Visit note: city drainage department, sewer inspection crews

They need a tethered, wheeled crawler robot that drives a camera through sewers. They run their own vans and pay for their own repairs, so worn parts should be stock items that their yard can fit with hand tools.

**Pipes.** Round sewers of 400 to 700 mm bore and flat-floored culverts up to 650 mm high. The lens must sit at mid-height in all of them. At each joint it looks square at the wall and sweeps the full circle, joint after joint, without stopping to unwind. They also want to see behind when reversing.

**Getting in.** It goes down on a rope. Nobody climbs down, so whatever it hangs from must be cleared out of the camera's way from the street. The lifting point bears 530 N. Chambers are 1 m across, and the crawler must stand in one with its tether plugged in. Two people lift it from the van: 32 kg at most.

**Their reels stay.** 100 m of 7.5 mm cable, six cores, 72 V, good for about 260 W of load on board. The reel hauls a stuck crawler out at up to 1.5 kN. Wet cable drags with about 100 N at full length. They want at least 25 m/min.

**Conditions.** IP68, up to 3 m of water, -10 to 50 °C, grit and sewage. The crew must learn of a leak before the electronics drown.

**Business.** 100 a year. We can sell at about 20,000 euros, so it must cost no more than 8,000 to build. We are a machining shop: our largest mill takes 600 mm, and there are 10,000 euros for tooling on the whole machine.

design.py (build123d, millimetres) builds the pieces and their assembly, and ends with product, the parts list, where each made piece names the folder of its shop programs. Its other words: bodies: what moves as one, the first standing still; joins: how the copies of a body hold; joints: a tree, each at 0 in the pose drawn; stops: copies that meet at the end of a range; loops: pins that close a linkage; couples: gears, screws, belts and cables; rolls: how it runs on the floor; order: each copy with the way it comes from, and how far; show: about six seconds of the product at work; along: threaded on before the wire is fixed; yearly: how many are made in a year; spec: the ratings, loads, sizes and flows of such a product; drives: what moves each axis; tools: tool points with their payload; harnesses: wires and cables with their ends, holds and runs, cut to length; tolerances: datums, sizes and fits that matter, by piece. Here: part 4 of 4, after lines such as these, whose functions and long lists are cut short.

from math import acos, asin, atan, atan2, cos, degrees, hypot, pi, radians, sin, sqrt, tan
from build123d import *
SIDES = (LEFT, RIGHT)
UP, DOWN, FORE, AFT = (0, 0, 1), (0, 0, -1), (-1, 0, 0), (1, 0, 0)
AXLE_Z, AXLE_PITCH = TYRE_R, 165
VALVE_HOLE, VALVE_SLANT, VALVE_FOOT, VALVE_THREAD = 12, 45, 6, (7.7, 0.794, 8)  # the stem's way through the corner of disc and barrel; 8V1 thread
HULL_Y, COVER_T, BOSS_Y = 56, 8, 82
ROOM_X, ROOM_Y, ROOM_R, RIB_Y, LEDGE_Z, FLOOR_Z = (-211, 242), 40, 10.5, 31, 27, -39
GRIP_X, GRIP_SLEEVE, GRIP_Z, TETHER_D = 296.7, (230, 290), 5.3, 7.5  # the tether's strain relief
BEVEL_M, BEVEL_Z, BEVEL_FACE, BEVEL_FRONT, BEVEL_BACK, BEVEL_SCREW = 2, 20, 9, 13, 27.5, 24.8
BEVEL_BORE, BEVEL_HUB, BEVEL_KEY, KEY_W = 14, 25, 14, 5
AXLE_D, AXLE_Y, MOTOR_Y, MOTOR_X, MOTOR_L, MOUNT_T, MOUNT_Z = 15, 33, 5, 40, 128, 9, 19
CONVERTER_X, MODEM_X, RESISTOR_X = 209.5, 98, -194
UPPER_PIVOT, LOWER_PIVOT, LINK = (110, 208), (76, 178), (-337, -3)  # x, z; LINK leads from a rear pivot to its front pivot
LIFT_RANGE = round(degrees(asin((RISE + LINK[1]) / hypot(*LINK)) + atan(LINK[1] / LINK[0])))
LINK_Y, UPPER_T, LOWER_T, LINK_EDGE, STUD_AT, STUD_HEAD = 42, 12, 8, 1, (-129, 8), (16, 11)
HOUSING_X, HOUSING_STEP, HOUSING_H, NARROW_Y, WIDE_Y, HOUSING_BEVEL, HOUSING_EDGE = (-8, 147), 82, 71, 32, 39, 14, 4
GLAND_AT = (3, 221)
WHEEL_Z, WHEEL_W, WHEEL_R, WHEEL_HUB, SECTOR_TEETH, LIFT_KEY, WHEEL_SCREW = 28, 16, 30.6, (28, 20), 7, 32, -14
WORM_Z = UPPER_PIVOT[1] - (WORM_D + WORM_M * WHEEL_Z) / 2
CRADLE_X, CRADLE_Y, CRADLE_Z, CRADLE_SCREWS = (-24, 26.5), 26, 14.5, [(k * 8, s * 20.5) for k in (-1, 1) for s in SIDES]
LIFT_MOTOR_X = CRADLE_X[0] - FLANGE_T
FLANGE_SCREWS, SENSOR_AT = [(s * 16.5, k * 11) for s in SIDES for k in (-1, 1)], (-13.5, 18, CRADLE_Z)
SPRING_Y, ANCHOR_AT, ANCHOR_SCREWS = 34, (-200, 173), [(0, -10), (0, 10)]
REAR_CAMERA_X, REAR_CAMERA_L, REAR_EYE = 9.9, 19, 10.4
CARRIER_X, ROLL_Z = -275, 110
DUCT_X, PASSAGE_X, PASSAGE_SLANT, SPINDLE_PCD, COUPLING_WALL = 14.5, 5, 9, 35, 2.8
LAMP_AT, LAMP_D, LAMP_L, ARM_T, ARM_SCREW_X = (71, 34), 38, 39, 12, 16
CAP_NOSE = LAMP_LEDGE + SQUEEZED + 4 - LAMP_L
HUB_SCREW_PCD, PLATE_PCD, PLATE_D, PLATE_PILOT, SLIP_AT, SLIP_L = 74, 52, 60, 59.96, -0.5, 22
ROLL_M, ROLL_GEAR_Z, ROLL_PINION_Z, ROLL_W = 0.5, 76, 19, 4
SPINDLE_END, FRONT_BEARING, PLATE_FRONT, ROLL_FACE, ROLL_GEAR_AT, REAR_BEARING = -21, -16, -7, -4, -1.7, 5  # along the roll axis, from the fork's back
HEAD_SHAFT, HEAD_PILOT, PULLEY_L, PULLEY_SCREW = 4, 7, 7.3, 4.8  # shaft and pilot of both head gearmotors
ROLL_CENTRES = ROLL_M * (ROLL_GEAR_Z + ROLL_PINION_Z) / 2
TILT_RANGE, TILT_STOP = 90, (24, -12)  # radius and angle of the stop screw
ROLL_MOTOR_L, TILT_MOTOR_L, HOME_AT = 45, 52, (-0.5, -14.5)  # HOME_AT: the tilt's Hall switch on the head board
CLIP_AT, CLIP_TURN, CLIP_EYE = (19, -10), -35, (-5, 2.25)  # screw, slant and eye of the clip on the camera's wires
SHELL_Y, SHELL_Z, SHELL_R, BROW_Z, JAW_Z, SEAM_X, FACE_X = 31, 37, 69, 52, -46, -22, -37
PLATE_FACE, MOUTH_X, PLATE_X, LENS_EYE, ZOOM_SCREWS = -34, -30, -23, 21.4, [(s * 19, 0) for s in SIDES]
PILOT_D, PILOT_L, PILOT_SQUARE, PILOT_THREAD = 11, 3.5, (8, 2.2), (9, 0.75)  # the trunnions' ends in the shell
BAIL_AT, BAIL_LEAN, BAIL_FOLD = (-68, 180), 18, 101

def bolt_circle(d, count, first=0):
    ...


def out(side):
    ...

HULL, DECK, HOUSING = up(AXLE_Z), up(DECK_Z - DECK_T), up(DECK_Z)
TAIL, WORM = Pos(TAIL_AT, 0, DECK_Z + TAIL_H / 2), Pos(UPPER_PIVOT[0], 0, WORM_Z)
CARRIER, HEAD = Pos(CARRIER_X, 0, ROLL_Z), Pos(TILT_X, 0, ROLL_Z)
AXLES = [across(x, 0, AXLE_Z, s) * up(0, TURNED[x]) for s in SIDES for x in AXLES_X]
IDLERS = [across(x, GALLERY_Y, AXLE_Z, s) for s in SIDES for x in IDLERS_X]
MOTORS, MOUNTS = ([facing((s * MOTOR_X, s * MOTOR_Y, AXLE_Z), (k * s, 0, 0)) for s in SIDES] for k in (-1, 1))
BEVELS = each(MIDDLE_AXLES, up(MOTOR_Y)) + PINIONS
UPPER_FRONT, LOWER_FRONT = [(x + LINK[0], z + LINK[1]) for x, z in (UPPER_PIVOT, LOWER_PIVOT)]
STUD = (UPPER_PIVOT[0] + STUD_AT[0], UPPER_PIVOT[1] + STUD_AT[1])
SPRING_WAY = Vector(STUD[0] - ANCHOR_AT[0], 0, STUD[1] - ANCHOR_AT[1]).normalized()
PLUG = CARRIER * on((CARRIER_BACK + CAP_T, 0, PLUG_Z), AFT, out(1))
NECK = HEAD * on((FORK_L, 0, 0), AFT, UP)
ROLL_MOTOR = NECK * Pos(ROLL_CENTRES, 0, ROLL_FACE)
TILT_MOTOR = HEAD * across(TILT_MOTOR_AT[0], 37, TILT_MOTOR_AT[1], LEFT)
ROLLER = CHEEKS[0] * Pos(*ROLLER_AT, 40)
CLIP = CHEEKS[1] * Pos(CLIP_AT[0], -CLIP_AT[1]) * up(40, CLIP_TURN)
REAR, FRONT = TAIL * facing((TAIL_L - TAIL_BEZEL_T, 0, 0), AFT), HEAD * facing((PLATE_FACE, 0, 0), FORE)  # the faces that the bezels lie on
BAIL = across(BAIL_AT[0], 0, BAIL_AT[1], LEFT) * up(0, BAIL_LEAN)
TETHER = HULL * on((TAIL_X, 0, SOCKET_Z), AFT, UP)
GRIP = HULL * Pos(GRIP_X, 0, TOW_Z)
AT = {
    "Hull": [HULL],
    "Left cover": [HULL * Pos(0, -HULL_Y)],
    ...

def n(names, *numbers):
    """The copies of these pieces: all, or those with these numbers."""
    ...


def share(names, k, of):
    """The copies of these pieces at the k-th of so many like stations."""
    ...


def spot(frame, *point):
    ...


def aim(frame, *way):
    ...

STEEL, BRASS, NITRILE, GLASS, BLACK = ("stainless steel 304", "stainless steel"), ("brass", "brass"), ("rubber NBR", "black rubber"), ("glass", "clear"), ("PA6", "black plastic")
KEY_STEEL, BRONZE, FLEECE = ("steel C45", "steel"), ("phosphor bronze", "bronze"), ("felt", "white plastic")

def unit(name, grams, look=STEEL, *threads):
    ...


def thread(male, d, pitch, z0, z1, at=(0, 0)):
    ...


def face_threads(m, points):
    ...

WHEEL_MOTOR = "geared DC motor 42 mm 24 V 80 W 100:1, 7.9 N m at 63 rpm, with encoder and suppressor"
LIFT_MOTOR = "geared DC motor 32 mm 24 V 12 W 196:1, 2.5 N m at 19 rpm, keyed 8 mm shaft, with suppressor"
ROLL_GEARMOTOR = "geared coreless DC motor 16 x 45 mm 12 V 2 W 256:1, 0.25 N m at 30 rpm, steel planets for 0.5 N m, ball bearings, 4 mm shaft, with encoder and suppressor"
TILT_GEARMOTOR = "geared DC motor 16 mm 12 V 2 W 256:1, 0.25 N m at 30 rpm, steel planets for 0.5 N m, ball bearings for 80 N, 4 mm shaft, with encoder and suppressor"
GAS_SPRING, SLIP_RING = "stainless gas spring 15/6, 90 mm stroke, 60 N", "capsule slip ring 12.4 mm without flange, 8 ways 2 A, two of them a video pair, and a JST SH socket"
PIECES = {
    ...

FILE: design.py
    **{f"{name} seal": unit(f"O-ring NBR 70, {size}", grams, NITRILE) for name, size, grams in (
        ("Cover", "328 x 2", 4), ("Deck", "335 x 2", 4), ("Housing", "130 x 2", 2), ("Anchor", "25 x 1.5", 0.2), ("Tail", "37 x 1.5", 0.3), ("Tail lid", "58 x 1.5", 0.4),
        ("Carrier", "45 x 1.5", 0.3), ("Pod", "57 x 1.5", 0.4), ("Cheek", "102 x 1.5", 0.7), ("Camera", "68 x 1.5", 0.5), ("Flood", "26 x 1.5", 0.2))},
    **{f"{name} seal": {"bought": f"ORING {size}"} for name, size in (
        ("Arm", "5x1"), ("Lamp", "18x1.5"), ("Lamp window", "30x1.5"), ("Spindle", "20x1.5"), ("Roll hub", "63.5x1.5"), ("Trunnion", "9x1"), ("Tilt stop", "4x1"),
        ("Rear window", "11x1.5"), ("Camera window", "22x1.5"), ("Roll gas", "25x1.5"), ("Tilt", "12x1.5"))},  # the last two run greased, at under 10 mm/s
    "Axle seal": unit("rotary lip seal NBR 15 x 26 x 7, type AS with dust lip", 5, NITRILE),
    "Lift seal": unit("rotary lip seal NBR 15 x 28 x 7, type DC with two opposed lips", 6, NITRILE),
    "Roll seal": unit("rotary lip seal NBR 28 x 37 x 4", 4, NITRILE),
    "Wheel motor": unit(WHEEL_MOTOR, 850, ("steel", "blackened steel"), *face_threads(4, bolt_circle(35, 4, 45))),
    "Wheel motor shaft": unit(WHEEL_MOTOR, 55),
    "Lift motor": unit(LIFT_MOTOR, 260, ("steel", "blackened steel"), *face_threads(3, bolt_circle(26, 2, 90))),
    "Lift motor shaft": unit(LIFT_MOTOR, 14),
    "Roll motor": unit(ROLL_GEARMOTOR, 45, STEEL, *face_threads(2, bolt_circle(12, 2))),
    "Roll motor shaft": unit(ROLL_GEARMOTOR, 1),
    "Tilt motor": unit(TILT_GEARMOTOR, 52, STEEL, *face_threads(2, bolt_circle(12, 2))),
    "Tilt motor shaft": unit(TILT_GEARMOTOR, 2),
    "Bevel gear": unit("mitre gear, module 2, 20 teeth, hardened steel, 14 mm keyed bore", 62, ("steel", "blackened steel"),
                       {"male": False, "d": 3, "pitch": 0.5, "from": [BEVEL_HUB / 2, 0, BEVEL_SCREW], "to": [9.3, 0, BEVEL_SCREW]}),
    "Bevel shim": unit("shim ring 15 x 20 x 0.5, picked for the backlash", 0.5, KEY_STEEL),
    "Nose bush": unit("sintered bronze bush 8 x 10 x 10, oiled", 2, BRONZE),
    "Worm": unit("worm of a 40 mm worm set, module 2, one start, hardened and ground, 12 mm keyed bore", 66, ("case-hardening steel 16MnCr5", "steel")),
    "Worm wheel": unit("throated bronze wheel of a 40 mm worm set, module 2, 28 teeth, supplied as a sector with a 17 mm keyed bore", 185, BRONZE,
                       {"male": False, "d": 4, "pitch": 0.7, "from": [0, -WHEEL_HUB[0] / 2, WHEEL_SCREW], "to": [0, -8.5, WHEEL_SCREW]}),
    "Worm key": unit("parallel key DIN 6885 A 4x4x16", 2, KEY_STEEL),
    "Lift motor key": unit("parallel key DIN 6885 A 2x2x14", 0.4, KEY_STEEL),  # 104 MPa at the peak of 4 N m
    "Worm shim": unit("shim ring DIN 988 12 x 18 x 0.5, picked to leave no end play", 0.5, KEY_STEEL),
    "Axle key": unit("parallel key DIN 6885 B 5x5x12", 2, KEY_STEEL),
    "Bevel key": unit("parallel key DIN 6885 B 5x5x14", 3, KEY_STEEL),
    "Lift key": unit("parallel key DIN 6885 A 5x5x32", 6, KEY_STEEL),
    "Hub washer": unit("washer DIN 9021 M8, A2", 6),
    "Rim washer": {"bought": "ISO7089 M6", "finish": "stainless steel"},
    "Rim stud": {"bought": "STUD M5x12", "finish": "#e8661c paint"},  # flush clinch studs, whose heads are painted with the rim
    "Rim nut": {"bought": "ISO7040 M5", "finish": "stainless steel"},
    "Vent screw": unit("countersunk sealing screw M4x8 with O-ring, A2", 1, STEEL, thread(True, 4, 0.7, -2.5, -8)),
    "Bail nut": unit("flanged nylon-insert nut DIN 6926 M6, A2", 4, STEEL, thread(False, 6, 1, 0, 6)),
    "Tyre": unit("pneumatic tyre 2.50-4, block tread", 380, ("rubber NR", "black rubber")),
    "Inner tube": unit("butyl inner tube 2.50-4", 85, ("rubber", "black rubber")),
    "Tyre valve": unit("bent Schrader valve stem TR87 with its core", 8, BRASS, thread(True, *VALVE_THREAD, 0)),
    "Valve cap": unit("hexagon valve cap 8V1 with seal, chromed brass", 4, ("brass", "chrome"), thread(False, *VALVE_THREAD[:2], 0, VALVE_THREAD[2])),
    "Short bush": unit("flanged polymer bush 10 x 12 x 9", 1, ("acetal (POM)", "dark grey plastic")),
    "Long bush": unit("flanged polymer bush 10 x 12 x 17", 1, ("acetal (POM)", "dark grey plastic")),
    "Desiccant": unit("self-adhesive silica gel sachet 15 g", 16, FLEECE),  # beads in a fleece bag
    "Head desiccant": unit("self-adhesive silica gel sachet 3 g", 3.5, FLEECE),
    "Grommet": unit("split rubber grommet 6 x 2.7 x 4", 0.1, NITRILE),
    "Rest pad": unit("self-adhesive rubber buffer 10 x 4", 0.3, NITRILE),
    "Gas spring tube": unit(GAS_SPRING, 65),
    "Gas spring rod": unit(GAS_SPRING, 42),
    "Ring magnet": unit("diametric ring magnet 34 x 28 x 5", 7, ("ferrite", "dark grey plastic")),
    "Home magnet": {"bought": "MAGNET 6x3"},
    "Angle sensor": unit("off-axis Hall angle sensor 3.3 V, with leads", 2, BLACK),
    "Fill valve": unit("gas fill valve 8V1 with cap and seal, M8 x 1", 16, BRASS, thread(True, 8, 1, 0, -6.5)),
    "Head fill valve": unit("low gas fill valve with seal, M10 x 1", 8, BRASS, thread(True, 10, 1, 0, -8)),
    "Gland": unit("cable gland IP68 M12 x 1.5 for 7 mm cable, nickel-plated", 22, ("brass", "nickel"), thread(True, 12, 1.5, 0, -7)),
    "Carrier socket": unit("M12 8-pin bulkhead socket IP68", 45, STEEL, thread(True, 16, 1.5, 0, -13), thread(True, 12, 1, 36, 26)),
    "Lift plug": unit("M12 8-pin cable plug IP68", 32, STEEL, thread(False, 12, 1, 0, 8)),
    "Tether socket": unit("keyed 6-pin watertight bulkhead socket 10 A, M20 x 1.5", 60, STEEL, thread(True, 20, 1.5, 0, -14), thread(True, 22, 1, 19, 6)),
    "Tether plug": unit("keyed 6-pin watertight cable plug 10 A", 90, STEEL, thread(False, 22, 1, 0, 12)),
    "Tow eye": unit("eye bolt DIN 580 M10, A2", 100, STEEL, thread(True, 10, 1.5, 0, -16)),
    "Tether grip": unit("braided aramid cable grip for 7.5 mm cable with a cord tail, 5 kN", 4, ("webbing", "dark grey plastic")),
    "Converter": unit("quarter-brick DC-DC converter 36-75 V to 24 V 450 W, 93% efficient at 240 W, fused input", 80, ("aluminium", "black anodised aluminium")),
    "Modem": unit("two-wire Ethernet modem with switch, encoder for balanced video and serial port, 12 V 4 W", 90, ("aluminium", "blue anodised aluminium")),
    "Brake resistor": unit("thick-film resistor 6.8 ohms, SOT-227 with leads", 30, BLACK),
    "Zoom camera": unit("block camera 2 MP, 10x optical zoom, balanced video, 12 V 3 W", 110, BLACK),
    "Rear camera": unit("barrel camera 2 MP, 12 mm, balanced video, 12 V 1 W", 6, BLACK),
    **{f"{name} window": unit(f"toughened glass window {size}, ground to 0.05", grams, GLASS) for name, size, grams in (
        ("Rear", "14 x 2", 0.8), ("Flood", "32.6 x 17.2 x 2", 2.7), ("Pod", "81 x 31 x 3", 18), ("Lamp", "32.6 x 4", 8), ("Camera", "25 x 2", 2.5))},
    "Spot lens": unit("self-adhesive triple LED lens, 25 degrees", 2.5, ("PC", "clear")),
    "Slip ring": unit(SLIP_RING, 7, BLACK),
    "Slip ring rotor": unit(SLIP_RING, 1, BLACK),
    "Tilt pulley": unit("timing pulley GT2 40 teeth, 12 mm D bore", 8, ("aluminium", "aluminium")),
    "Motor pulley": unit("steel timing pulley GT2 20 teeth, 4 mm D bore, tapped M3", 7, KEY_STEEL,
                         {"male": False, "d": 3, "pitch": 0.5, "from": [5.5, 0, PULLEY_SCREW], "to": [HEAD_SHAFT / 2 - 0.5, 0, PULLEY_SCREW]}),
    "Clutch spring": unit("disc spring DIN 2093 C 35.5, 35.5 x 18.3 x 0.9, 2.05 high when free", 5, ("spring steel", "blackened steel")),
    "Roll shim": unit("shim ring 15 x 19 x 0.5, picked for 0.01 to 0.03 mm of preload", 0.4, KEY_STEEL),
    "Spindle nut": unit("thin hexagon nut M14 x 1, 19 across flats, A2", 5, STEEL, thread(False, 14, 1, 0, 4)),  # set with thread lock
    "Wire clip": unit("nylon P-clip for 3 mm, M2", 0.1, BLACK),
    "Tilt belt": unit("toothed belt GT2 244 x 5", 2, ("rubber CR", "black rubber")),
}
PIECES["Lamp cap"]["threads"] = [thread(True, 34, 1, CAP_NOSE, -2)]
PIECES["Lamp body"]["threads"] = [thread(False, 34, 1, LAMP_L, LAMP_L - 10)]
PIECES["Hollow trunnion"]["threads"] = [thread(True, *PILOT_THREAD, -12, -5)]
PIECES["Roll spindle"]["threads"] = [thread(True, 14, 1, SPINDLE_END, FRONT_BEARING - 0.5)]
PIECES["Camera shell"]["threads"] = [{"male": False, "d": PILOT_THREAD[0], "pitch": PILOT_THREAD[1], "from": [0, SHELL_Y - PILOT_L, 0], "to": [0, 18, 0]}]

SIDE_NAMES = ("left", "right")
STATIONS = [f"{side} {place} wheel" for side in SIDE_NAMES for place in ("front", "middle", "rear")]
LARGE = [name for name in STATIONS if "middle" not in name]
IDLER_NAMES = [f"{side} {place} idler" for side in SIDE_NAMES for place in ("front", "rear")]
BODIES = {"hull": ["Hull-1"]}
for k, name in enumerate(STATIONS):
    BODIES[name] = share("Axle key, Axle gear, Axle bearing inner, Wheel hub, Small tyre, Hub washer, Hub screw", k, 6)
for k, name in enumerate(LARGE):
    BODIES[name] += share("End axle, Wheel adapter, Adapter screw, Inner rim, Outer rim, Rim stud, Rim nut, Tyre, Inner tube, Tyre valve, Valve cap, Rim washer, Rim screw", k, 4)
for k, name in enumerate(IDLER_NAMES, 1):
    BODIES[name] = n("Idler gear, Idler bearing outer", k)
for k, side in enumerate(SIDE_NAMES, 1):
    BODIES[f"{side} middle wheel"] += n("Middle axle, Bevel gear, Bevel key, Bevel set screw, Bevel shim", k)
    BODIES[f"{side} motor"] = n("Wheel motor shaft", k) + n("Bevel gear, Bevel key, Bevel set screw", k + 2)
    BODIES[f"{side} lower link"] = share("Lower link, Short bush", k - 1, 2)
    BODIES[f"{side} spring rod"] = n("Gas spring rod", k)
    BODIES[f"{side} spring tube"] = n("Gas spring tube", k)
BODIES |= {
    "upper links": n("Lift shaft, Lift key, Worm wheel, Ring magnet, Lift bearing inner, Left upper link, Right upper link, Clamp screw, Shaft cap, Long bush, Spring stud, Stud screw")
                   + n("Cap screw, Thrust washer, Lift set screw"),
    "worm": n("Worm, Worm shaft, Worm key, Worm shim, Lift motor shaft, Lift motor key, Worm bearing inner"),
    "carrier": n("Carrier, Carrier cap, Carrier seal, Carrier screw, Carrier socket, Lift plug, Head fill valve, Pod bezel, Pod seal, Pod window, Pod screw, Lamp arm, Arm seal, Arm screw, "
                 "Lamp body, Lamp seal, Lamp screw, Lamp window seal, Lamp window, Lamp cap, Roll spindle, Spindle seal, Spindle screw, Roll gear, Clutch spring, Clutch collar, Roll shim, "
                 "Spindle nut, Slip ring, Roll bearing inner, Spindle bearing inner, Long pivot pin, Long pivot screw, Lip screw, Spot board, Spot board screw, Spot lens")
               + n("Short pivot pin, Short pivot screw", 2, 4) + share("Lamp board, Lamp board screw", 2, 3),
    "fork": n("Fork, Roll hub, Roll seal, Roll gas seal, Roll hub seal, Roll hub screw, Roll bearing outer, Slip ring rotor, Roll motor plate, Roll plate screw, Roll motor, Tilt motor, Head motor screw, "
              "Cheek cover, Cheek seal, Cheek screw, Head board, Head board screw, Tilt seal, Tilt bearing outer, Tilt stop seal, Tilt stop screw, Tilt belt, "
              "Belt eccentric, Eccentric screw, Belt bearing inner, Spindle bearing outer, Wire clip, Clip screw"),
    "belt roller": n("Belt bearing outer"),
    "roll motor": n("Roll motor shaft, Roll pinion"),
    "tilt motor": n("Tilt motor shaft, Motor pulley, Pulley set screw"),
    "camera": n("Camera shell, Camera bezel, Camera seal, Camera window, Bezel screw, Bezel side screw, Camera plate, Zoom camera, Camera screw, Drive trunnion, Trunnion screw, Hollow trunnion, "
                "Trunnion seal, Grommet, Tilt pulley, Tilt bearing inner, Camera window seal, Home magnet, Head desiccant")
              + share("Lamp board, Lamp board screw", 1, 3) + share("Flood window, Flood seal", 1, 2),
}


def hinge(name, base, at, axis=out(1), moves=None, **more):
    return {"name": name, "type": "hinge", "on": base, "moves": moves or name, "at": list(at), "axis": list(axis), **more}


def couple(follows, drive, ratio, follower, driver):
    return {"follows": follows, "drive": drive, "ratio": ratio, "between": [follower, driver]}


def side_on(point, y=0):
    return [point[0], y, point[1]]


JOINTS = [
    *[hinge(name, "hull", spot(frame, 0, 0, HULL_Y), out(-1)) for name, frame in zip(STATIONS, AXLES)],
    *[hinge(name, "hull", spot(frame, 0, 0, 9), out(-1)) for name, frame in zip(IDLER_NAMES, IDLERS)],
    *[hinge(f"{side} motor", "hull", spot(frame, 0, 0, -5), FORE) for side, frame in zip(SIDE_NAMES, MOTORS)],
    hinge("lift", "hull", side_on(UPPER_PIVOT), moves="upper links", range=[0, LIFT_RANGE], after={"bail": BAIL_FOLD}),
    hinge("worm", "hull", spot(WORM, 0, 0, 0), AFT),
    hinge("carrier", "upper links", side_on(UPPER_FRONT)),
    hinge("head roll", "carrier", spot(NECK, 0, 0, 8), FORE, "fork"),
    hinge("roll motor", "fork", spot(ROLL_MOTOR, 0, 0, -2), FORE),
    hinge("head tilt", "fork", spot(HEAD, 0, 0, 0), moves="camera", range=[-TILT_RANGE, TILT_RANGE]),
    hinge("tilt motor", "fork", spot(TILT_MOTOR, 0, 0, -2)),
    hinge("belt roller", "fork", spot(ROLLER, 0, 0, 4)),
    hinge("bail", "hull", side_on(BAIL_AT), range=[0, BAIL_FOLD], holds_by="hand"),
]
BODIES["bail"] = n("Bail leg, Bail bow, Bail lug")
COUPLES = [
    couple("worm", "lift", WHEEL_Z, "Worm-1", "Worm wheel-1"),
    couple("roll motor", "head roll", ROLL_GEAR_Z / ROLL_PINION_Z, "Roll pinion-1", "Roll gear-1"),
    {"follows": "tilt motor", "drive": "head tilt", "between": ["Motor pulley-1", "Tilt pulley-1"], "belt": "Tilt belt-1"},
    {"follows": "belt roller", "drive": "head tilt", "between": ["Belt bearing outer-1", "Tilt pulley-1"], "belt": "Tilt belt-1", "crossed": True},  # it runs on the belt's back
]
LOOPS = []
for k, (side, s) in enumerate(zip(SIDE_NAMES, SIDES)):
    link_y = s * (LINK_Y + LOWER_T / 2)
    JOINTS += [hinge(f"{side} lower link", "hull", side_on(LOWER_PIVOT, link_y)), hinge(f"{side} spring rod", "hull", side_on(ANCHOR_AT, s * SPRING_Y)),
               {"name": f"{side} gas spring", "type": "slide", "on": f"{side} spring rod", "moves": f"{side} spring tube",
                "at": spot(AT["Gas spring rod"][k], 0, 0, 62), "axis": list(SPRING_WAY), "range": [-3, 87]}]
    LOOPS += [{"between": [f"{side} lower link", "carrier"], "at": side_on(LOWER_FRONT, link_y), "axis": out(1)},
              {"between": [f"{side} spring tube", "upper links"], "at": side_on(STUD, s * SPRING_Y), "axis": out(1)}]
    train = [(IDLER_NAMES[2 * k + j // 2], f"Idler gear-{2 * k + j // 2 + 1}") if j % 2 else (STATIONS[3 * k + j // 2], f"Axle gear-{3 * k + j // 2 + 1}") for j in range(5)]
    COUPLES += [couple(joint, before, -1, gear, driver) for (before, driver), (joint, gear) in zip(train, train[1:])]
    COUPLES.append(couple(f"{side} motor", f"{side} middle wheel", -1, f"Bevel gear-{k + 3}", f"Bevel gear-{k + 1}"))


# ---------------------------------------------------------------- order of assembly
def put(what, way=None, travel=30, **more):
    return {"put": what, **({"from": list(way), "travel": travel} if way else {}), **more}


def in_turn(way, travel, *some):
    return [put(what, way, travel) for what in some]


def aside(name, steps, way=None, travel=30, **more):
    """A sub-assembly, and the step that brings it in."""
    return [{"group": name, "steps": steps}, put([f"@{name}"], way, travel, **more)]


def bearing(name, k):
    return n(f"{name} bearing inner, {name} bearing outer", k)

def lamp_steps(name, *numbers):
    """Each lamp's board gets its wires on the bench."""
    ways = {k: aim(AT[name][k - 1]) for k in numbers}
    return [step for k, way in ways.items() for step in (*aside(f"{name.lower()} {k}", [put(n(name, k))], way), put(share(f"{name} screw", k - 1, len(AT[name])), way))]


def gear_train_steps(k):
    s, steps = SIDES[k], []
    for j in range(3 * k, 3 * k + 3):
        shaft = [copy for copy in BODIES[STATIONS[j]] if " axle-" in copy]
        steps += [put(bearing("Axle", 2 * j + 1), out(s)),
                  *aside(f"axle {j + 1}", [put(shaft), put(n("Axle key", j + 1), aim(AXLES[j], 1, 0, 0), 10), put(n("Axle gear", j + 1), out(s), 70)], out(s), 45)]
    for j in (2 * k + 1, 2 * k + 2):
        steps += [put(n("Idler pin", j), out(s)), *aside(f"idler {j}", [put(n("Idler gear", j)), put(bearing("Idler", j), out(s))], out(s), 70)]
    cover = [put(n(("Left cover", "Right cover")[k])), *in_turn(out(-s), 20, *[bearing("Axle", 6 * k + j) for j in (2, 4, 6)], n("Cover seal", k + 1))]
    return steps + aside(f"cover {k + 1}", cover, out(s), 60) + [
        *in_turn(out(s), 45, share("Cover screw", k, 2), share("Axle seal", k, 2)[::2], share("Axle seal", k, 2)[1::2]),
        put(n("Bevel shim", k + 1), path=[[0, -s * 17, 0], [0, 0, 90]]), *bevel_steps(k + 1)]


def bevel_steps(k, travel=16):
    frame = BEVELS[k - 1]
    gear, way_in = [put(n("Bevel gear", k)), put(n("Bevel set screw", k), aim(frame, 1, 0, 0))], [aim(frame, 0, 0, -travel), [0, 0, 90]]
    return [put(n("Bevel key", k), path=[aim(frame, 4, 0, 0), *way_in]), *aside(f"bevel gear {k}", gear, path=way_in)]


def motor_steps(k):
    s = SIDES[k]
    steps = [put(n("Wheel motor, Wheel motor shaft", k + 1)), *in_turn((-s, 0, 0), 35, n("Motor mount", k + 1), share("Wheel motor screw", k, 2)), *bevel_steps(k + 3, 28)]
    return aside(f"wheel drive {k + 1}", steps, path=[[s * 10, 0, 0], [0, 0, 100]]) + [put(share("Mount screw", k, 2), UP, 100)]


def deck_steps():
    shaft = [put(n("Worm shaft")), put(bearing("Worm", 1), FORE), put(n("Worm key"), UP, 10)]
    motor = [put(n("Lift motor, Lift motor shaft")), *in_turn(AFT, 30, n("Motor flange"), n("Lift motor screw")), put(n("Lift motor key"), UP, 10)]
    drive = [put(n("Worm cradle")), put(bearing("Worm", 2), FORE, 55), *in_turn(UP, 35, n("Worm shim"), n("Worm")), *aside("worm shaft", shaft, FORE, 55),
             *aside("lift motor", motor, FORE), put(n("Flange screw"), FORE, 15), *in_turn(UP, 20, n("Angle sensor"), n("Sensor screw"))]
    housing = [put(n("Lift housing")), *aside("worm wheel", [put(n("Worm wheel")), put(n("Ring magnet"), out(1))], DOWN, 75),
               *aside("lift shaft", [put(n("Lift shaft")), put(n("Lift key"), FORE, 10)], out(-1), 100), put(n("Lift set screw"), DOWN, 45),
               *[put(what, out(s), 35) for k, s in enumerate(SIDES, 1) for what in (bearing("Lift", k), n("Lift seal", k))], put(n("Gland"), FORE)]
    tail = [put(n("Tail housing")), *lamp_steps("Lamp board", 1, 2), put(n("Rear camera"), FORE, 35),
            *in_turn(AFT, 20, n("Rear window seal") + n("Flood seal", 1, 2), n("Rear window") + n("Flood window", 1, 2), n("Tail bezel"), n("Tail bezel screw")),
            *in_turn(FORE, 20, n("Tail lid seal"), n("Tail lid")), put(n("Lid screw"), AFT, 50)]
    return [put(n("Deck")), put(n("Housing seal, Tail seal, Anchor seal, Fill valve, Vent screw, Rest pad"), UP), *aside("lift drive", drive, UP), put(n("Housing screw", 7, 8, 9, 10), DOWN),
            *aside("lift housing", housing, UP, 45), put(n("Housing screw", *range(1, 7)), DOWN), *aside("tail", tail, UP), put(n("Tail screw", 1, 2), DOWN),
            put(n("Spring anchor"), UP), *in_turn(DOWN, 30, n("Anchor screw"), n("Deck seal"))]


def head_steps():
    optics = [put(n("Camera plate")), *lamp_steps("Lamp board", 3, 4), *in_turn(AFT, 70, n("Zoom camera"), n("Camera screw"))]
    camera = [put(n("Camera shell")), put(n("Home magnet"), out(1))]
    roll_drive = [put(n("Roll motor plate")), *in_turn(FORE, 30, bearing("Spindle", 1), n("Roll motor, Roll motor shaft")), *in_turn(AFT, 15, n("Head motor screw", 1, 2), n("Roll pinion"))]
    neck = [put(n("Roll hub")), *in_turn(AFT, 45, n("Roll gas seal"), bearing("Roll", 1), n("Roll seal"), n("Roll spindle")),
            *in_turn(FORE, 30, n("Roll gear"), n("Clutch spring"), n("Clutch collar"), n("Roll shim"), n("Roll hub seal")),
            *aside("roll drive", roll_drive, FORE), *in_turn(FORE, 60, n("Spindle nut"), n("Roll plate screw")), put(n("Slip ring, Slip ring rotor"), AFT, 35)]
    return [put(n("Fork")), *[put(what, out(s)) for k, s in enumerate(SIDES, 1) for what in (n("Tilt seal", k), bearing("Tilt", k))],
            put(n("Tilt motor, Tilt motor shaft"), out(1), 95), put(n("Head motor screw", 3, 4), out(-1)), *aside("neck", neck, AFT, 50), put(n("Roll hub screw"), AFT),
            *aside("camera", camera, FORE, 110), *aside("wire trunnion", [put(n("Hollow trunnion")), put(n("Trunnion seal", 2), out(-1))], out(1)),
            *aside("belt trunnion", [put(n("Drive trunnion")), put(n("Trunnion seal", 1), out(1))], out(-1)),
            *in_turn(out(-1), 30, n("Trunnion screw"), n("Tilt stop seal"), n("Tilt stop screw"), n("Tilt pulley, Motor pulley")), put(n("Pulley set screw"), AFT, 8),
            put(n("Tilt belt"), in_place="wound"),  # an endless belt, laid slack over the pulleys
            *aside("belt roller", [put(n("Belt eccentric")), put(bearing("Belt", 1), out(-1))], out(-1)), put(n("Eccentric screw"), out(-1)),
            *in_turn(out(1), 20, n("Head board"), n("Head board screw")),
            put(n("Grommet"), path=[[0, -8, 0], [-45, 0, 0]]),  # round the wires, which are threaded while the shell is empty
            *in_turn(out(1), 20, n("Wire clip"), n("Clip screw")),
            put(n("Head desiccant"), path=[[0, 0, 5], [-90, 0, 0]]), put(n("Camera seal"), FORE), *aside("optics", optics, FORE, 80),
            *in_turn(FORE, 25, n("Camera window seal") + n("Flood seal", 3, 4), n("Camera window") + n("Flood window", 3, 4), n("Camera bezel"), n("Bezel screw, Bezel side screw")),
            *[put(share(name, k, 2), out(s)) for k, s in enumerate(SIDES) for name in ("Cheek seal", "Cheek cover", "Cheek screw")]]


def carrier_steps():
    steps = [put(n("Carrier"))]
    for k, s in enumerate(SIDES, 1):
        lamp = [put(n("Lamp arm", k)), *in_turn(FORE, 20, n("Lamp seal", k), n("Lamp body", k)), put(share("Lamp screw", k - 1, 2), AFT), *lamp_steps("Spot board", k),
                *in_turn(FORE, 25, n("Spot lens", k), n("Lamp window seal", k), n("Lamp window", k), n("Lamp cap", k)), put(n("Arm seal", k), out(-s))]
        steps += [*aside(f"side lamp {k}", lamp, out(s)), put(n("Arm screw", k), out(s)), put(share("Lip screw", k - 1, 2), FORE)]
    return steps + [*lamp_steps("Lamp board", 5, 6), *in_turn(FORE, 20, n("Pod seal"), n("Pod window"), n("Pod bezel"), n("Pod screw")),
                    *aside("carrier cap", [put(n("Carrier cap")), put(n("Carrier socket"), AFT), put(n("Carrier seal"), FORE)], AFT), put(n("Carrier screw"), AFT),
                    *aside("head", [*head_steps(), put(n("Spindle seal"), AFT)], FORE, 50), put(n("Spindle screw"), AFT), put(n("Head fill valve"), DOWN)]


def link_steps(k):
    s, one = SIDES[k], lambda name: n(name, k + 1)
    upper = [put(n(("Left upper link", "Right upper link")[k])), put(one("Spring stud"), out(s)), *in_turn(out(-s), 30, *map(one, ("Long bush", "Gas spring tube, Gas spring rod", "Stud screw")))]
    lower = [put(one("Lower link")), put(share("Short bush", k, 2), out(-s))]
    return [put(one("Thrust washer"), out(s)), *aside(f"upper link {k + 1}", upper, out(s), 45),
            *in_turn(out(s), 25, *map(one, ("Anchor pin", "Anchor pin screw", "Shaft cap", "Cap screw"))), put(one("Clamp screw"), UP),
            *aside(f"lower link {k + 1}", lower, out(s)), *in_turn(out(s), 30, n("Short pivot pin", 2 * k + 1), n("Short pivot screw", 2 * k + 1))]


def wheel_steps(j):
    way, inward = aim(AXLES[j]), aim(AXLES[j], *DOWN)
    steps = [*aside(f"small wheel {j + 1}", [put(n("Wheel hub", j + 1)), put(n("Small tyre", j + 1), inward, 40)], way, 45),  # the tyre is moulded on
             *in_turn(way, 25, n("Hub washer", j + 1), n("Hub screw", j + 1))]
    if STATIONS[j] in LARGE:
        k = LARGE.index(STATIONS[j])
        wheel = [put(n("Tyre", k + 1)), put(n("Inner tube", k + 1), in_place="threaded"), put(n("Inner rim", k + 1), inward),  # the tube is tucked in
                 *aside(f"outer rim {k + 1}", [put(n("Outer rim", k + 1)), put(share("Rim stud", k, 4), way)], way, 45), put(share("Rim nut", k, 4), inward),
                 put(n("Tyre valve", k + 1), way, 35), put(n("Valve cap", k + 1), aim(AT["Valve cap"][k]), 12)]
        steps += [*in_turn(way, 40, n("Wheel adapter", k + 1), share("Adapter screw", k, 4)), *aside(f"large wheel {k + 1}", wheel, way, 40),
                  *in_turn(way, 35, share("Rim washer", k, 4), share("Rim screw", k, 4))]
    return steps


DECK_BUILT, DECK_ON = aside("deck", deck_steps(), UP, 50)
ORDER = [
    put(n("Hull")), DECK_BUILT, *gear_train_steps(0), *gear_train_steps(1),
    *aside("supply", [put(n("Converter")), put(n("Inlet board"), UP)], UP, 100), *in_turn(UP, 100, n("Modem, Brake resistor, Desiccant"), n("Converter screw, Module screw")),
    put(n("Tether socket, Tow eye"), AFT), *aside("pedestal", [put(n("Pedestal")), *[put(n("Nose bush", k), (s, 0, 0)) for k, s in enumerate(SIDES, 1)]], UP, 100),
    *motor_steps(0), *motor_steps(1), put(n("Pedestal screw"), UP, 100), *in_turn(UP, 45, n("Board tray"), n("Tray screw"), n("Main board"), n("Main board screw")),
    DECK_ON, put(n("Deck screw"), UP), *link_steps(0), *link_steps(1), *aside("carrier", carrier_steps(), FORE, 100),
    *[put(what, out(s), 40) for k, s in enumerate(SIDES, 1) for what in (n("Long pivot pin", k), n("Long pivot screw", k), n("Short pivot pin", 2 * k), n("Short pivot screw", 2 * k))],
    put(n("Lift plug"), AFT, 15), *in_turn(DOWN, 45, n("Hoop"), n("Hoop screw")),
    *[put(share(name, k, 2), out(s), 45) for k, s in enumerate(SIDES) for name in ("Bail bracket", "Bracket screw")],
    *aside("bail", [put(n("Bail leg")), put(n("Bail bow"), aim(BAIL, 0, 1, 0), 60), *[put(n("Bail lug", k), out(-s)) for k, s in enumerate(SIDES, 1)]], aim(BAIL, 0, 1, 0), 80),
    *[step for k, s in enumerate(SIDES, 1) for step in (put(n("Bail pin", k), out(s)), put(n("Bail nut", k), UP, 60), put(n("Bail screw", k), out(s)))],
    *[step for j in range(6) for step in wheel_steps(j)], put(n("Tether plug"), AFT), put(n("Tether grip"), in_place="tied"),
]


def joined(how, first, second):
    """Each copy of the first pieces with the copy of the second that it sits on."""
    some, hosts = n(first), n(second)
    return [[copy, hosts[k * len(hosts) // len(some)], how] for k, copy in enumerate(some)]


JOINS = [
    # Lip seals and bushes are sold oversize for their bores, and are drawn at their named size
    *joined("press", "Idler pin", "Hull"), *joined("press", "Idler bearing outer", "Idler gear"), *joined("press", "Axle seal", "Left cover, Right cover"),
    *joined("press", "Lift bearing outer, Lift seal", "Lift housing"), *joined("press", "Roll bearing outer, Roll seal", "Roll hub"), *joined("press", "Tilt bearing outer", "Fork"),
    *joined("press", "Spindle bearing outer", "Roll motor plate"), *joined("press", "Nose bush", "Pedestal"), *joined("press", "Rim stud", "Outer rim"), *joined("press", "Belt bearing inner", "Belt eccentric"),
    *joined("press", "Short bush", "Lower link"), *joined("press", "Long bush", "Left upper link, Right upper link"), *joined("press", "Grommet", "Hollow trunnion"),
    *joined("linked", "Tether grip", "Tow eye"), *joined("solder", "Inlet board", "Converter"),
    *joined("glue", "Roll pinion, Motor pulley", "Roll motor shaft, Tilt motor shaft"), *joined("glue", "Tilt pulley", "Drive trunnion"),  # their flats carry the torque
    *joined("weld", "Bail leg", "Bail bow"), *joined("weld", "Bail lug", "Bail leg"),  # TIG, in a jig
    *joined("overmould", "Small tyre", "Wheel hub"),
    *joined("glue", "Tyre valve", "Inner tube"),  # it comes vulcanised to the tube and goes in with it
    *joined("glue", "Desiccant", "Hull"), *joined("glue", "Rest pad", "Deck"), *joined("glue", "Ring magnet", "Worm wheel"), *joined("glue", "Slip ring", "Roll spindle"),
    *joined("glue", "Rear camera", "Tail housing"), *joined("glue", "Home magnet, Head desiccant", "Camera shell"), *joined("glue", "Spot lens", "Spot board"),
]


# ---------------------------------------------------------------- wiring
# Rails:  72 V 4.4 A from the reel's isolated, current-limited supply, over 100 m of tether (2.9 ohms at 50 C), to the inlet board, whose
#         220 uF and suppressor guard the converter; it sees 59 V. The stop button is on the reel and cuts this rail, and with it every drive.
#         24 V from the converter, held to 10 A by a shunt and a comparator that cut the wheels' pulses short. The feed bears the converter's full 19 A,
#         which blows any of the fuses: each wheel bridge 7 A (4.2 A, its motor held to 7.6 A); lift bridge (held to 1 A) and step-downs 5 A; brake resistor 5 A.
#         When the reel hauls the crawler and the motors generate, a chopper holds this rail under 27 V with the brake resistor, which the hull cools.
#         12 V 3 A from the main board's step-down, with a fuse for each branch: head 0.55 A, and 1.15 A while both motors pull (1.6 A), carrier lamps 0.96 A (1.6 A), tail 0.33 A (0.75 A).
#         12 V 1 A from a second step-down for the modem and the main controller, which stay alive when a branch is flooded.
#         3.3 V on the main board and on the head board: controllers, encoders and sensors.
# Inlet board:  tether J1; 24 V feed J2.
# Main board:  wheel motors J2, J3 and their encoders J4, J5; modem J6; lift cable J7; rear camera and lamps J8; lift motor J9; lift angle J10; brake resistor J11.
# Head board:  slip ring J1; roll motor and encoder J2; tilt motor and encoder J3; zoom camera and its lamps J4.
# Hull and head are each filled to 0.5 bar, and each board reports its pressure. Video, RS-485 and the line run as balanced pairs.
# No drive has a brake: the worm holds the lift, and the bridges short the other motors.
HULL_OPEN, FORK_OPEN = "Main board screw-1", "Head board screw-1"


def header(ref, board="Main board-1", **more):
    return {"board": board, "ref": ref, **more}


def end(copy, by, at, way, **more):
    return {"on": copy, "by": by, "at": list(at), "out": list(way), **more}


def lamp_end(k, name="Lamp board"):
    return header("J1", f"{name}-{k}", out=aim(AT[name][k - 1], *DOWN), after=f"{name}-{k}")


def fork_at(at, along):
    return {"at": list(at), "along": list(along)}


def wires(a, b, size, cores, first=1):
    """cores: net, colour and amps of each pin of a in turn; at b they count from first."""
    return [[net, f"{a}.{k + 1}", f"{b}.{k + first}", f"{size} {colour}", float(amps)] for k, (net, colour, amps) in enumerate(map(str.split, cores.split(", ")))]


def encoder(name):
    return f"GND black 0.02, +3V3 orange 0.02, {name}_A yellow 0.01, {name}_B green 0.01"


def winding(name, amps):
    return f"{name}_M1 red {amps}, {name}_M2 blue {amps}"


def lamp_wires(plus, minus, lamp, size, nets=("+12V", "LAMP"), amps=0.12):
    return [[nets[0], plus, f"{lamp}.1", f"{size} red", amps], [nets[1], minus, f"{lamp}.2", f"{size} white", amps]]


def twisted(*via):
    return {"via": list(via), "cover": "twisted"}


def lead(name, after, a, b, run, size, cores, pairs=False):
    return {"name": name, "after": after, "ends": {"a": a, "b": b}, "runs": [twisted("a", *run, "b") if pairs else ["a", *run, "b"]], "wires": wires("a", "b", size, cores)}


def wheel_motor_leads(k):
    s, side, motor = SIDES[k], SIDE_NAMES[k].upper(), f"Wheel motor-{k + 1}"
    tail = s * (MOTOR_X + MOTOR_L)
    return [lead(f"{side.title()} motor", HULL_OPEN, header(f"J{k + 2}"), end(motor, "lead", (tail, s * MOTOR_Y, 113), (s, 0, 0), row=out(1)),
                 [95, [tail, s * MOTOR_Y, 141], [tail + s * 14, s * MOTOR_Y, 127]], "AWG20 silicone", winding(side, 4.2)),
            lead(f"{side.title()} encoder", HULL_OPEN, header(f"J{k + 4}"), end(motor, "lead", (tail, 12 + s * MOTOR_Y, 113), (s, 0, 0), row=out(1)),
                 [115, [s * 118, 15 + s * MOTOR_Y, 151], [tail, 12 + s * MOTOR_Y, 137], [tail + s * 11, 12 + s * MOTOR_Y, 124]], "AWG26 PTFE", encoder(side))]


VIDEO_PAIR, REAR_PAIR = "VIDEO_P yellow 0.02, VIDEO_N brown 0.02", "REAR_P white 0.02, REAR_N grey 0.02"
HEAD_PAIRS = f"{VIDEO_PAIR}, RS485_A green 0.03, RS485_B blue 0.03"
HEAD_CORES = f"HEAD_12V red 0.58, HEAD_12V orange 0.58, GND black 0.58, GND grey 0.58, {HEAD_PAIRS}"  # two rings and two contacts for each pole
LIFT_CORES = f"HEAD_12V red 1.15, GND black 1.15, {HEAD_PAIRS}, LAMP_12V pink 0.96, LAMP white 0.96"
ZOOM_CORES = f"{VIDEO_PAIR}, GND black 0.25, ZOOM green 0.01, HEAD_12V red 0.25"
TETHER_CORES = "+72V red 2.2, +72V orange 2.2, 0V black 2.2, 0V brown 2.2, LINE_A white 0.05, LINE_B blue 0.05"
SOCKET_BACK, DUCT, MODEM_TOP = spot(TETHER, 0, 0, -14), CARRIER_X + DUCT_X, AXLE_Z + FLOOR_Z + 15


def cable(kind, d, a, b, cores):
    return {"kind": kind, "d": d, "from": a, "to": b, "cores": [[net, str(k), str(k), colour, float(amps)] for k, (net, colour, amps) in enumerate(map(str.split, cores.split(", ")), 1)]}


HARNESSES = [
    {"name": "Tether",
     "ends": {"plug": end("Tether socket-1", "M23 6", spot(TETHER, 0, 0, 69), AFT, drawn="Tether plug-1"), "reel": {"by": "open", "at": [740, 10, 4], "out": FORE}},
     "holds": {"grip": {"by": "Tether grip-1", "at": spot(GRIP, sum(GRIP_SLEEVE) / 2, 0, GRIP_Z), "along": AFT}},
     "runs": [["plug", 305, [420, 0, 180], "grip", 210, "reel"]],
     "cables": [cable("6x0.75 orange aramid-reinforced PUR cable, the line a screened twisted pair", TETHER_D, "plug", "reel", TETHER_CORES)]},
    {"name": "Inlet", "after": "Tether socket-1",
     "ends": {"socket": end("Tether socket-1", "lead", SOCKET_BACK, FORE, row=out(1)), "board": header("J1", "Inlet board-1"),
              "modem": end("Modem-1", "JST PH 2", (MODEM_X + 36, -23, MODEM_TOP), UP, row=AFT)},
     "holds": {"y": fork_at((220, 2, 123), FORE)},
     "runs": [["socket", 22, "y", 55, [203, -6, 124], "board"], twisted("y", 115, [180, -22, 106], [145, -23, 102], "modem")],
     "wires": wires("socket", "board", "AWG20 PTFE", TETHER_CORES)[:4] + wires("socket", "modem", "AWG26 PTFE", TETHER_CORES, -3)[4:]},
    lead("24 V", "Converter screw-1", header("J1", keyed="the inlet has pins, the motor outlets have sockets", after=HULL_OPEN), header("J2", "Inlet board-1", out=UP),
         [135, [175, -20, 140], [208, -25, 122]], "AWG16 silicone", "GND black 10, VIN red 10"),
    lead("Brake", "Module screw-1", header("J11", after=HULL_OPEN), end("Brake resistor-1", "lead", (RESISTOR_X, 0, AXLE_Z + FLOOR_Z + 10), UP, row=out(1), pitch=4),
         [135, [-165, -18, 142], [-192, -8, 118]], "AWG20 silicone", "BRAKE_24V red 4, BRAKE blue 4"),
    *wheel_motor_leads(0), *wheel_motor_leads(1),
    lead("Modem link", HULL_OPEN, header("J6", keyed="label"), end("Modem-1", "JST PH 8", (MODEM_X + 22, -23, MODEM_TOP), UP, row=AFT, after="Modem-1"),
         [125, [82, -28, 150], [112, -32, 146], [124, -30, 120]],
         "AWG26 PTFE", f"LINK_12V red 0.35, GND black 0.35, MODEM_TX green 0.01, MODEM_RX blue 0.01, {VIDEO_PAIR}, {REAR_PAIR}", pairs=True),
    lead("Lift motor", "@lift drive", header("J9", after=HULL_OPEN), end("Lift motor-1", "lead", (16, 0, WORM_Z + 13), UP, row=AFT), [125, [22, 6, 215], [32, 19, 212], [30, 20, 175]],
         "AWG26 PTFE", winding("LIFT", 1)),
    lead("Lift angle", "@lift drive", header("J10", after=HULL_OPEN), end("Angle sensor-1", "lead", spot(WORM, SENSOR_AT[0] - 4, SENSOR_AT[1], SENSOR_AT[2] + 1), FORE, row=out(1)),
         [125, [48, 21, 185], [56, 14, 215], "flange", 9.5], "AWG28 PTFE", "GND black 0.01, +3V3 orange 0.01, ANGLE white 0.01")
    | {"holds": {"flange": {"by": "glue", "on": "Motor flange-1", "at": spot(WORM, LIFT_MOTOR_X + 2.5, 17, CRADLE_Z + 0.9), "along": FORE}}},
    {"name": "Tail", "after": "@tail",
     "ends": {"main": header("J8", keyed="red housing", after=HULL_OPEN), "camera": end("Rear camera-1", "lead", spot(TAIL, REAR_CAMERA_X, 0, 3), FORE, row=out(1)), "left": lamp_end(1), "right": lamp_end(2)},
     "holds": {"y": fork_at(spot(TAIL, 7, 0, -10), UP),
               **{f"tape{k}": {"by": "tape", "on": "Deck-1", "at": spot(DECK, x, y, -1.5), "along": AFT} for k, (x, y) in enumerate(((110, -37), (145, -37), (190, -8)))}},
     "runs": [twisted("main", 120, [35, -28, 153], [22, -33, 152], [60, -37, 155], "tape0", 35, "tape1", 57, "tape2", 34, "y", 24, spot(TAIL, 2, 0, 0), "camera"),
              *[["y", 57, spot(TAIL, 4, s * 18, 1), name] for s, name in zip(SIDES, SIDE_NAMES)]],
     "wires": wires("main", "camera", "AWG28 PTFE", f"TAIL_12V red 0.1, GND black 0.1, {REAR_PAIR}")
              + [wire for k, name in enumerate(SIDE_NAMES) for wire in lamp_wires(f"main.{5 + k}", f"main.{7 + k}", name, "AWG28 PTFE", ("TAIL_12V>+12V", "TAIL>LAMP"))]},
    {"name": "Lift cable", "after": "@lift housing",  # its tight loop stands between the bail's legs, and is a wearing part. Its screen ends on the gland and the plug's shell
     "ends": {"main": header("J7", keyed="black housing", after=HULL_OPEN, fitted_in_place=True), "strip": {"by": "strip", "at": [GLAND_AT[0] + 14, 0, GLAND_AT[1]], "along": FORE},
              "plug": end("Carrier socket-1", "M12 8", spot(PLUG, 0, 0, 69), AFT, drawn="Lift plug-1", after="Lift plug-1")},
     "holds": {"gland": {"by": "Gland-1", "at": [GLAND_AT[0] - 12, 0, GLAND_AT[1]], "along": FORE}},
     "runs": [twisted("main", 140, [30, -20, 170], [52, -16, 208], "strip"), ["strip", 26, "gland", 365, [-62, 36, 238], [-112, 20, 305], [-115, -20, 272], "plug"]],
     "wires": wires("main", "strip", "AWG26 PTFE", LIFT_CORES), "cables": [cable("4x2x0.14 orange screened twisted-pair PUR robot cable", 7, "strip", "plug", LIFT_CORES)]},
    {"name": "Carrier", "after": "Carrier socket-1",  # the head's lead has a loop in the wire room, and draws out of the coupling for its plug
     "ends": {"socket": end("Carrier socket-1", "solder", spot(PLUG, 0, 0, -13), FORE, row=out(1), pitch=1.5), "ring": end("Slip ring-1", "JST SH 8", spot(NECK, 0, 0, SLIP_AT + SLIP_L), AFT, row=out(1), fitted_in_place=True),
              **{f"pod{k}": lamp_end(k + 4) for k in (1, 2)}, **{f"spot{k}": lamp_end(k, "Spot board") for k in (1, 2)},
              **{pole: {"by": "splice", "body": "carrier", **fork_at((DUCT + 6, s * 13, 206), AFT)} for pole, s in (("plus", 1), ("minus", -1))}},
     "holds": {"room": fork_at((DUCT, 0, 192), DOWN), "duct": fork_at((DUCT, 0, 158), DOWN)},
     "runs": [twisted("socket", 120, [-280, 10, 211], [-285, -6, 205], "room", 34, "duct", 52, [DUCT + 1, 0, 120], "ring"), *[["room", 55, f"pod{k}"] for k in (1, 2)], ["room", 30, "plus"], ["room", 30, "minus"],
              *[["duct", 111, spot(CARRIER, 9, s * 6, LAMP_AT[1]), spot(CARRIER, PASSAGE_X, s * NARROW_Y, LAMP_AT[1]), spot(CARRIER, PASSAGE_X, s * 65, LAMP_AT[1]), f"spot{k}"] for k, s in enumerate(SIDES, 1)]],
     "wires": [[net, f"socket.{cup}", *rest] for cup, (net, _, *rest) in zip((1, 1, 2, 2, 3, 4, 5, 6), wires("socket", "ring", "AWG28 PTFE", HEAD_CORES))]
              + [["LAMP_12V>+12V", "socket.7", "plus.1", "AWG26 PTFE red", 0.96], ["LAMP", "socket.8", "minus.1", "AWG26 PTFE white", 0.96]]
              + [wire for lamp, amps in (("pod", 0.12), ("spot", 0.36)) for k in (1, 2) for wire in lamp_wires("plus.1", "minus.1", f"{lamp}{k}", "AWG28 PTFE", amps=amps)]},
    lead("Slip ring", "Slip ring rotor-1", header("J1", "Head board-1", after=FORK_OPEN, fitted_in_place=True), end("Slip ring rotor-1", "lead", spot(NECK, 0, 0, SLIP_AT - 5.5), FORE, row=UP, pitch=0.6),
         [75, spot(HEAD, 90, 38, -11), spot(HEAD, 98, 28, -6), spot(HEAD, 97, 12, 12), "tie", 55, spot(HEAD, 77, 0, 8), spot(HEAD, 88, 0, 1)], "AWG28 PTFE", HEAD_CORES, pairs=True)
    | {"holds": {"tie": {"tie": "Roll motor-1", "at": spot(HEAD, 86, 0, ROLL_CENTRES - 9.1), "along": FORE}}},  # from it the leads bend back into the spindle
    lead("Roll motor", FORK_OPEN, header("J2", "Head board-1", keyed="red housing"), end("Roll motor-1", "lead", spot(HEAD, 78, 7.75, ROLL_CENTRES), out(1), row=AFT),
         [65, spot(HEAD, 84, 20, 12), spot(HEAD, 87, 35, 2)], "AWG30 PTFE", f"{winding('ROLL', 0.3)}, {encoder('ROLL')}"),
    lead("Tilt motor", FORK_OPEN, header("J3", "Head board-1", keyed="black housing"), end("Tilt motor-1", "lead", spot(TILT_MOTOR, 0, 0, -TILT_MOTOR_L), out(1), row=AFT),
         [58, spot(HEAD, 90, 26, -3), spot(HEAD, 91, 36, 10)], "AWG30 PTFE", f"{winding('TILT', 0.3)}, {encoder('TILT')}"),
    {"name": "Optics", "after": "Camera screw-1",  # camera and lamps come out of the shell on one plug
     "ends": {"plug": {"by": "PicoBlade 9", "body": "camera", "at": spot(HEAD, 26, 0, 25.5), "out": out(-1), "row": AFT, "mates": "Camera.socket"},
              "camera": end("Zoom camera-1", "lead", spot(HEAD, PLATE_X + 31, -11, 15), FORE, row=out(1)), "upper": lamp_end(3), "lower": lamp_end(4)},
     "holds": {"y": fork_at(spot(HEAD, 2, -14, 25), FORE)},
     "runs": [twisted("plug", 34, "y", 32, spot(HEAD, -7, -13, 20), "camera"), ["y", 35, "upper"], ["y", 78, spot(HEAD, -11, -15, 0), spot(HEAD, -12, -6, -25), "lower"]],
     "wires": wires("plug", "camera", "AWG30 PTFE", ZOOM_CORES)
              + [wire for k, name in enumerate(("upper", "lower")) for wire in lamp_wires(f"plug.{6 + k}", f"plug.{8 + k}", name, "AWG30 PTFE", ("HEAD_12V>+12V", "LAMP"))]},
    {"name": "Camera", "after": FORK_OPEN,
     "ends": {"board": header("J4", "Head board-1", fitted_in_place=True),
              "socket": {"by": "PicoBlade 9", "body": "camera", "at": spot(HEAD, 26, 0, 25.5), "out": out(1), "row": AFT, "mates": "Optics.plug"}},
     "holds": {"grommet": {"by": "Grommet-1", "at": spot(HEAD, 0, SHELL_Y - 10, 0), "along": out(-1), "after": "Grommet-1"},
               "clip": {"by": "Wire clip-1", "at": spot(CLIP, 0, *CLIP_EYE), "along": aim(CLIP, *FORE), "after": "Wire clip-1"}},
     "runs": [["board", 14, "clip", 75, spot(HEAD, 0, 43, -14), spot(HEAD, -12, 45, -8), spot(HEAD, -7, 46, 0), spot(HEAD, 0, 38, 0), "grommet"],  # loose wires in a loop round the axis take up the tilt
              twisted("grommet", 75, spot(HEAD, -4, 15, 12), spot(HEAD, 2, 15, 26), spot(HEAD, 20, 17, 26), "socket")],
     "wires": wires("board", "socket", "AWG30 silicone", f"{ZOOM_CORES}, HEAD_12V orange 0.12, HEAD_12V pink 0.12, LAMP white 0.12, LAMP grey 0.12")},
]

product = {
    "name": "Six-wheel pipe inspection crawler robot",
    "yearly": 100,
    "pieces": PIECES,
    "bodies": BODIES,
    "joins": JOINS,
    "joints": JOINTS,
    "couples": COUPLES,
    "loops": LOOPS,
    "stops": [{"joint": "bail", "at": angle, "between": ["Bail lug-1", "Bail bracket-1"]} for angle in (0, BAIL_FOLD)],
    "rolls": {"along": FORE, "wheels": [[name, f"Tyre-{k}"] for k, name in enumerate(LARGE, 1)]},
    "drives": [
        *[{"joint": f"{side} front wheel", "by": n("Wheel motor, Wheel motor shaft", k), "rated": 7.5, "peak": 14.3, "speed": 372} for k, side in enumerate(SIDE_NAMES, 1)],  # 41 m/min, and 26 on the small wheels
        {"joint": "lift", "by": n("Lift motor, Lift motor shaft"), "rated": 22, "peak": 35, "speed": 4},
        {"joint": "head roll", "by": n("Roll motor, Roll motor shaft"), "rated": 0.9, "peak": 1.6, "speed": 45},
        {"joint": "head tilt", "by": n("Tilt motor, Tilt motor shaft"), "rated": 0.45, "peak": 0.8, "speed": 40},
    ],
    "tools": [{"on": "Camera window-1", "at": spot(FRONT, 0, 0, 0), "payload_kg": 0}],  # the camera is the tool, and carries nothing
    "tolerances": {name: {"features": [{"at": [-r, 0, ROLL_FACE], "size": band}]}  # the pilot that lines up the two roll bearings
                   for name, r, band in (("Roll hub", PLATE_D / 2, "H7"), ("Roll motor plate", PLATE_PILOT / 2, "js7"))},
    "harnesses": HARNESSES,
    "order": ORDER,
    "show": [
        {"move": {"bail": BAIL_FOLD}, "seconds": 1},
        {"light": True, "move": {"roll": 350}, "seconds": 1.5},
        {"move": {"lift": LIFT_RANGE}, "seconds": 1.5},
        {"move": {"head tilt": 80}, "seconds": 0.8},
        {"move": {"head roll": 360}, "seconds": 2},
        {"move": {"head tilt": 0, "lift": 0, "roll": 0}, "seconds": 1.5},
    ],
    "spec": {
        "grams": 25000,
        "volts": 72, "watts": 260, "ip": 68, "celsius": [-10, 50], "use": "outdoor, wet",
        "loads": [{"on": "Tow eye-1", "newtons": 1500, "way": AFT}, {"on": "Bail bow-1", "newtons": 530, "way": aim(BAIL, 0, 1, 0)}],
    },
}
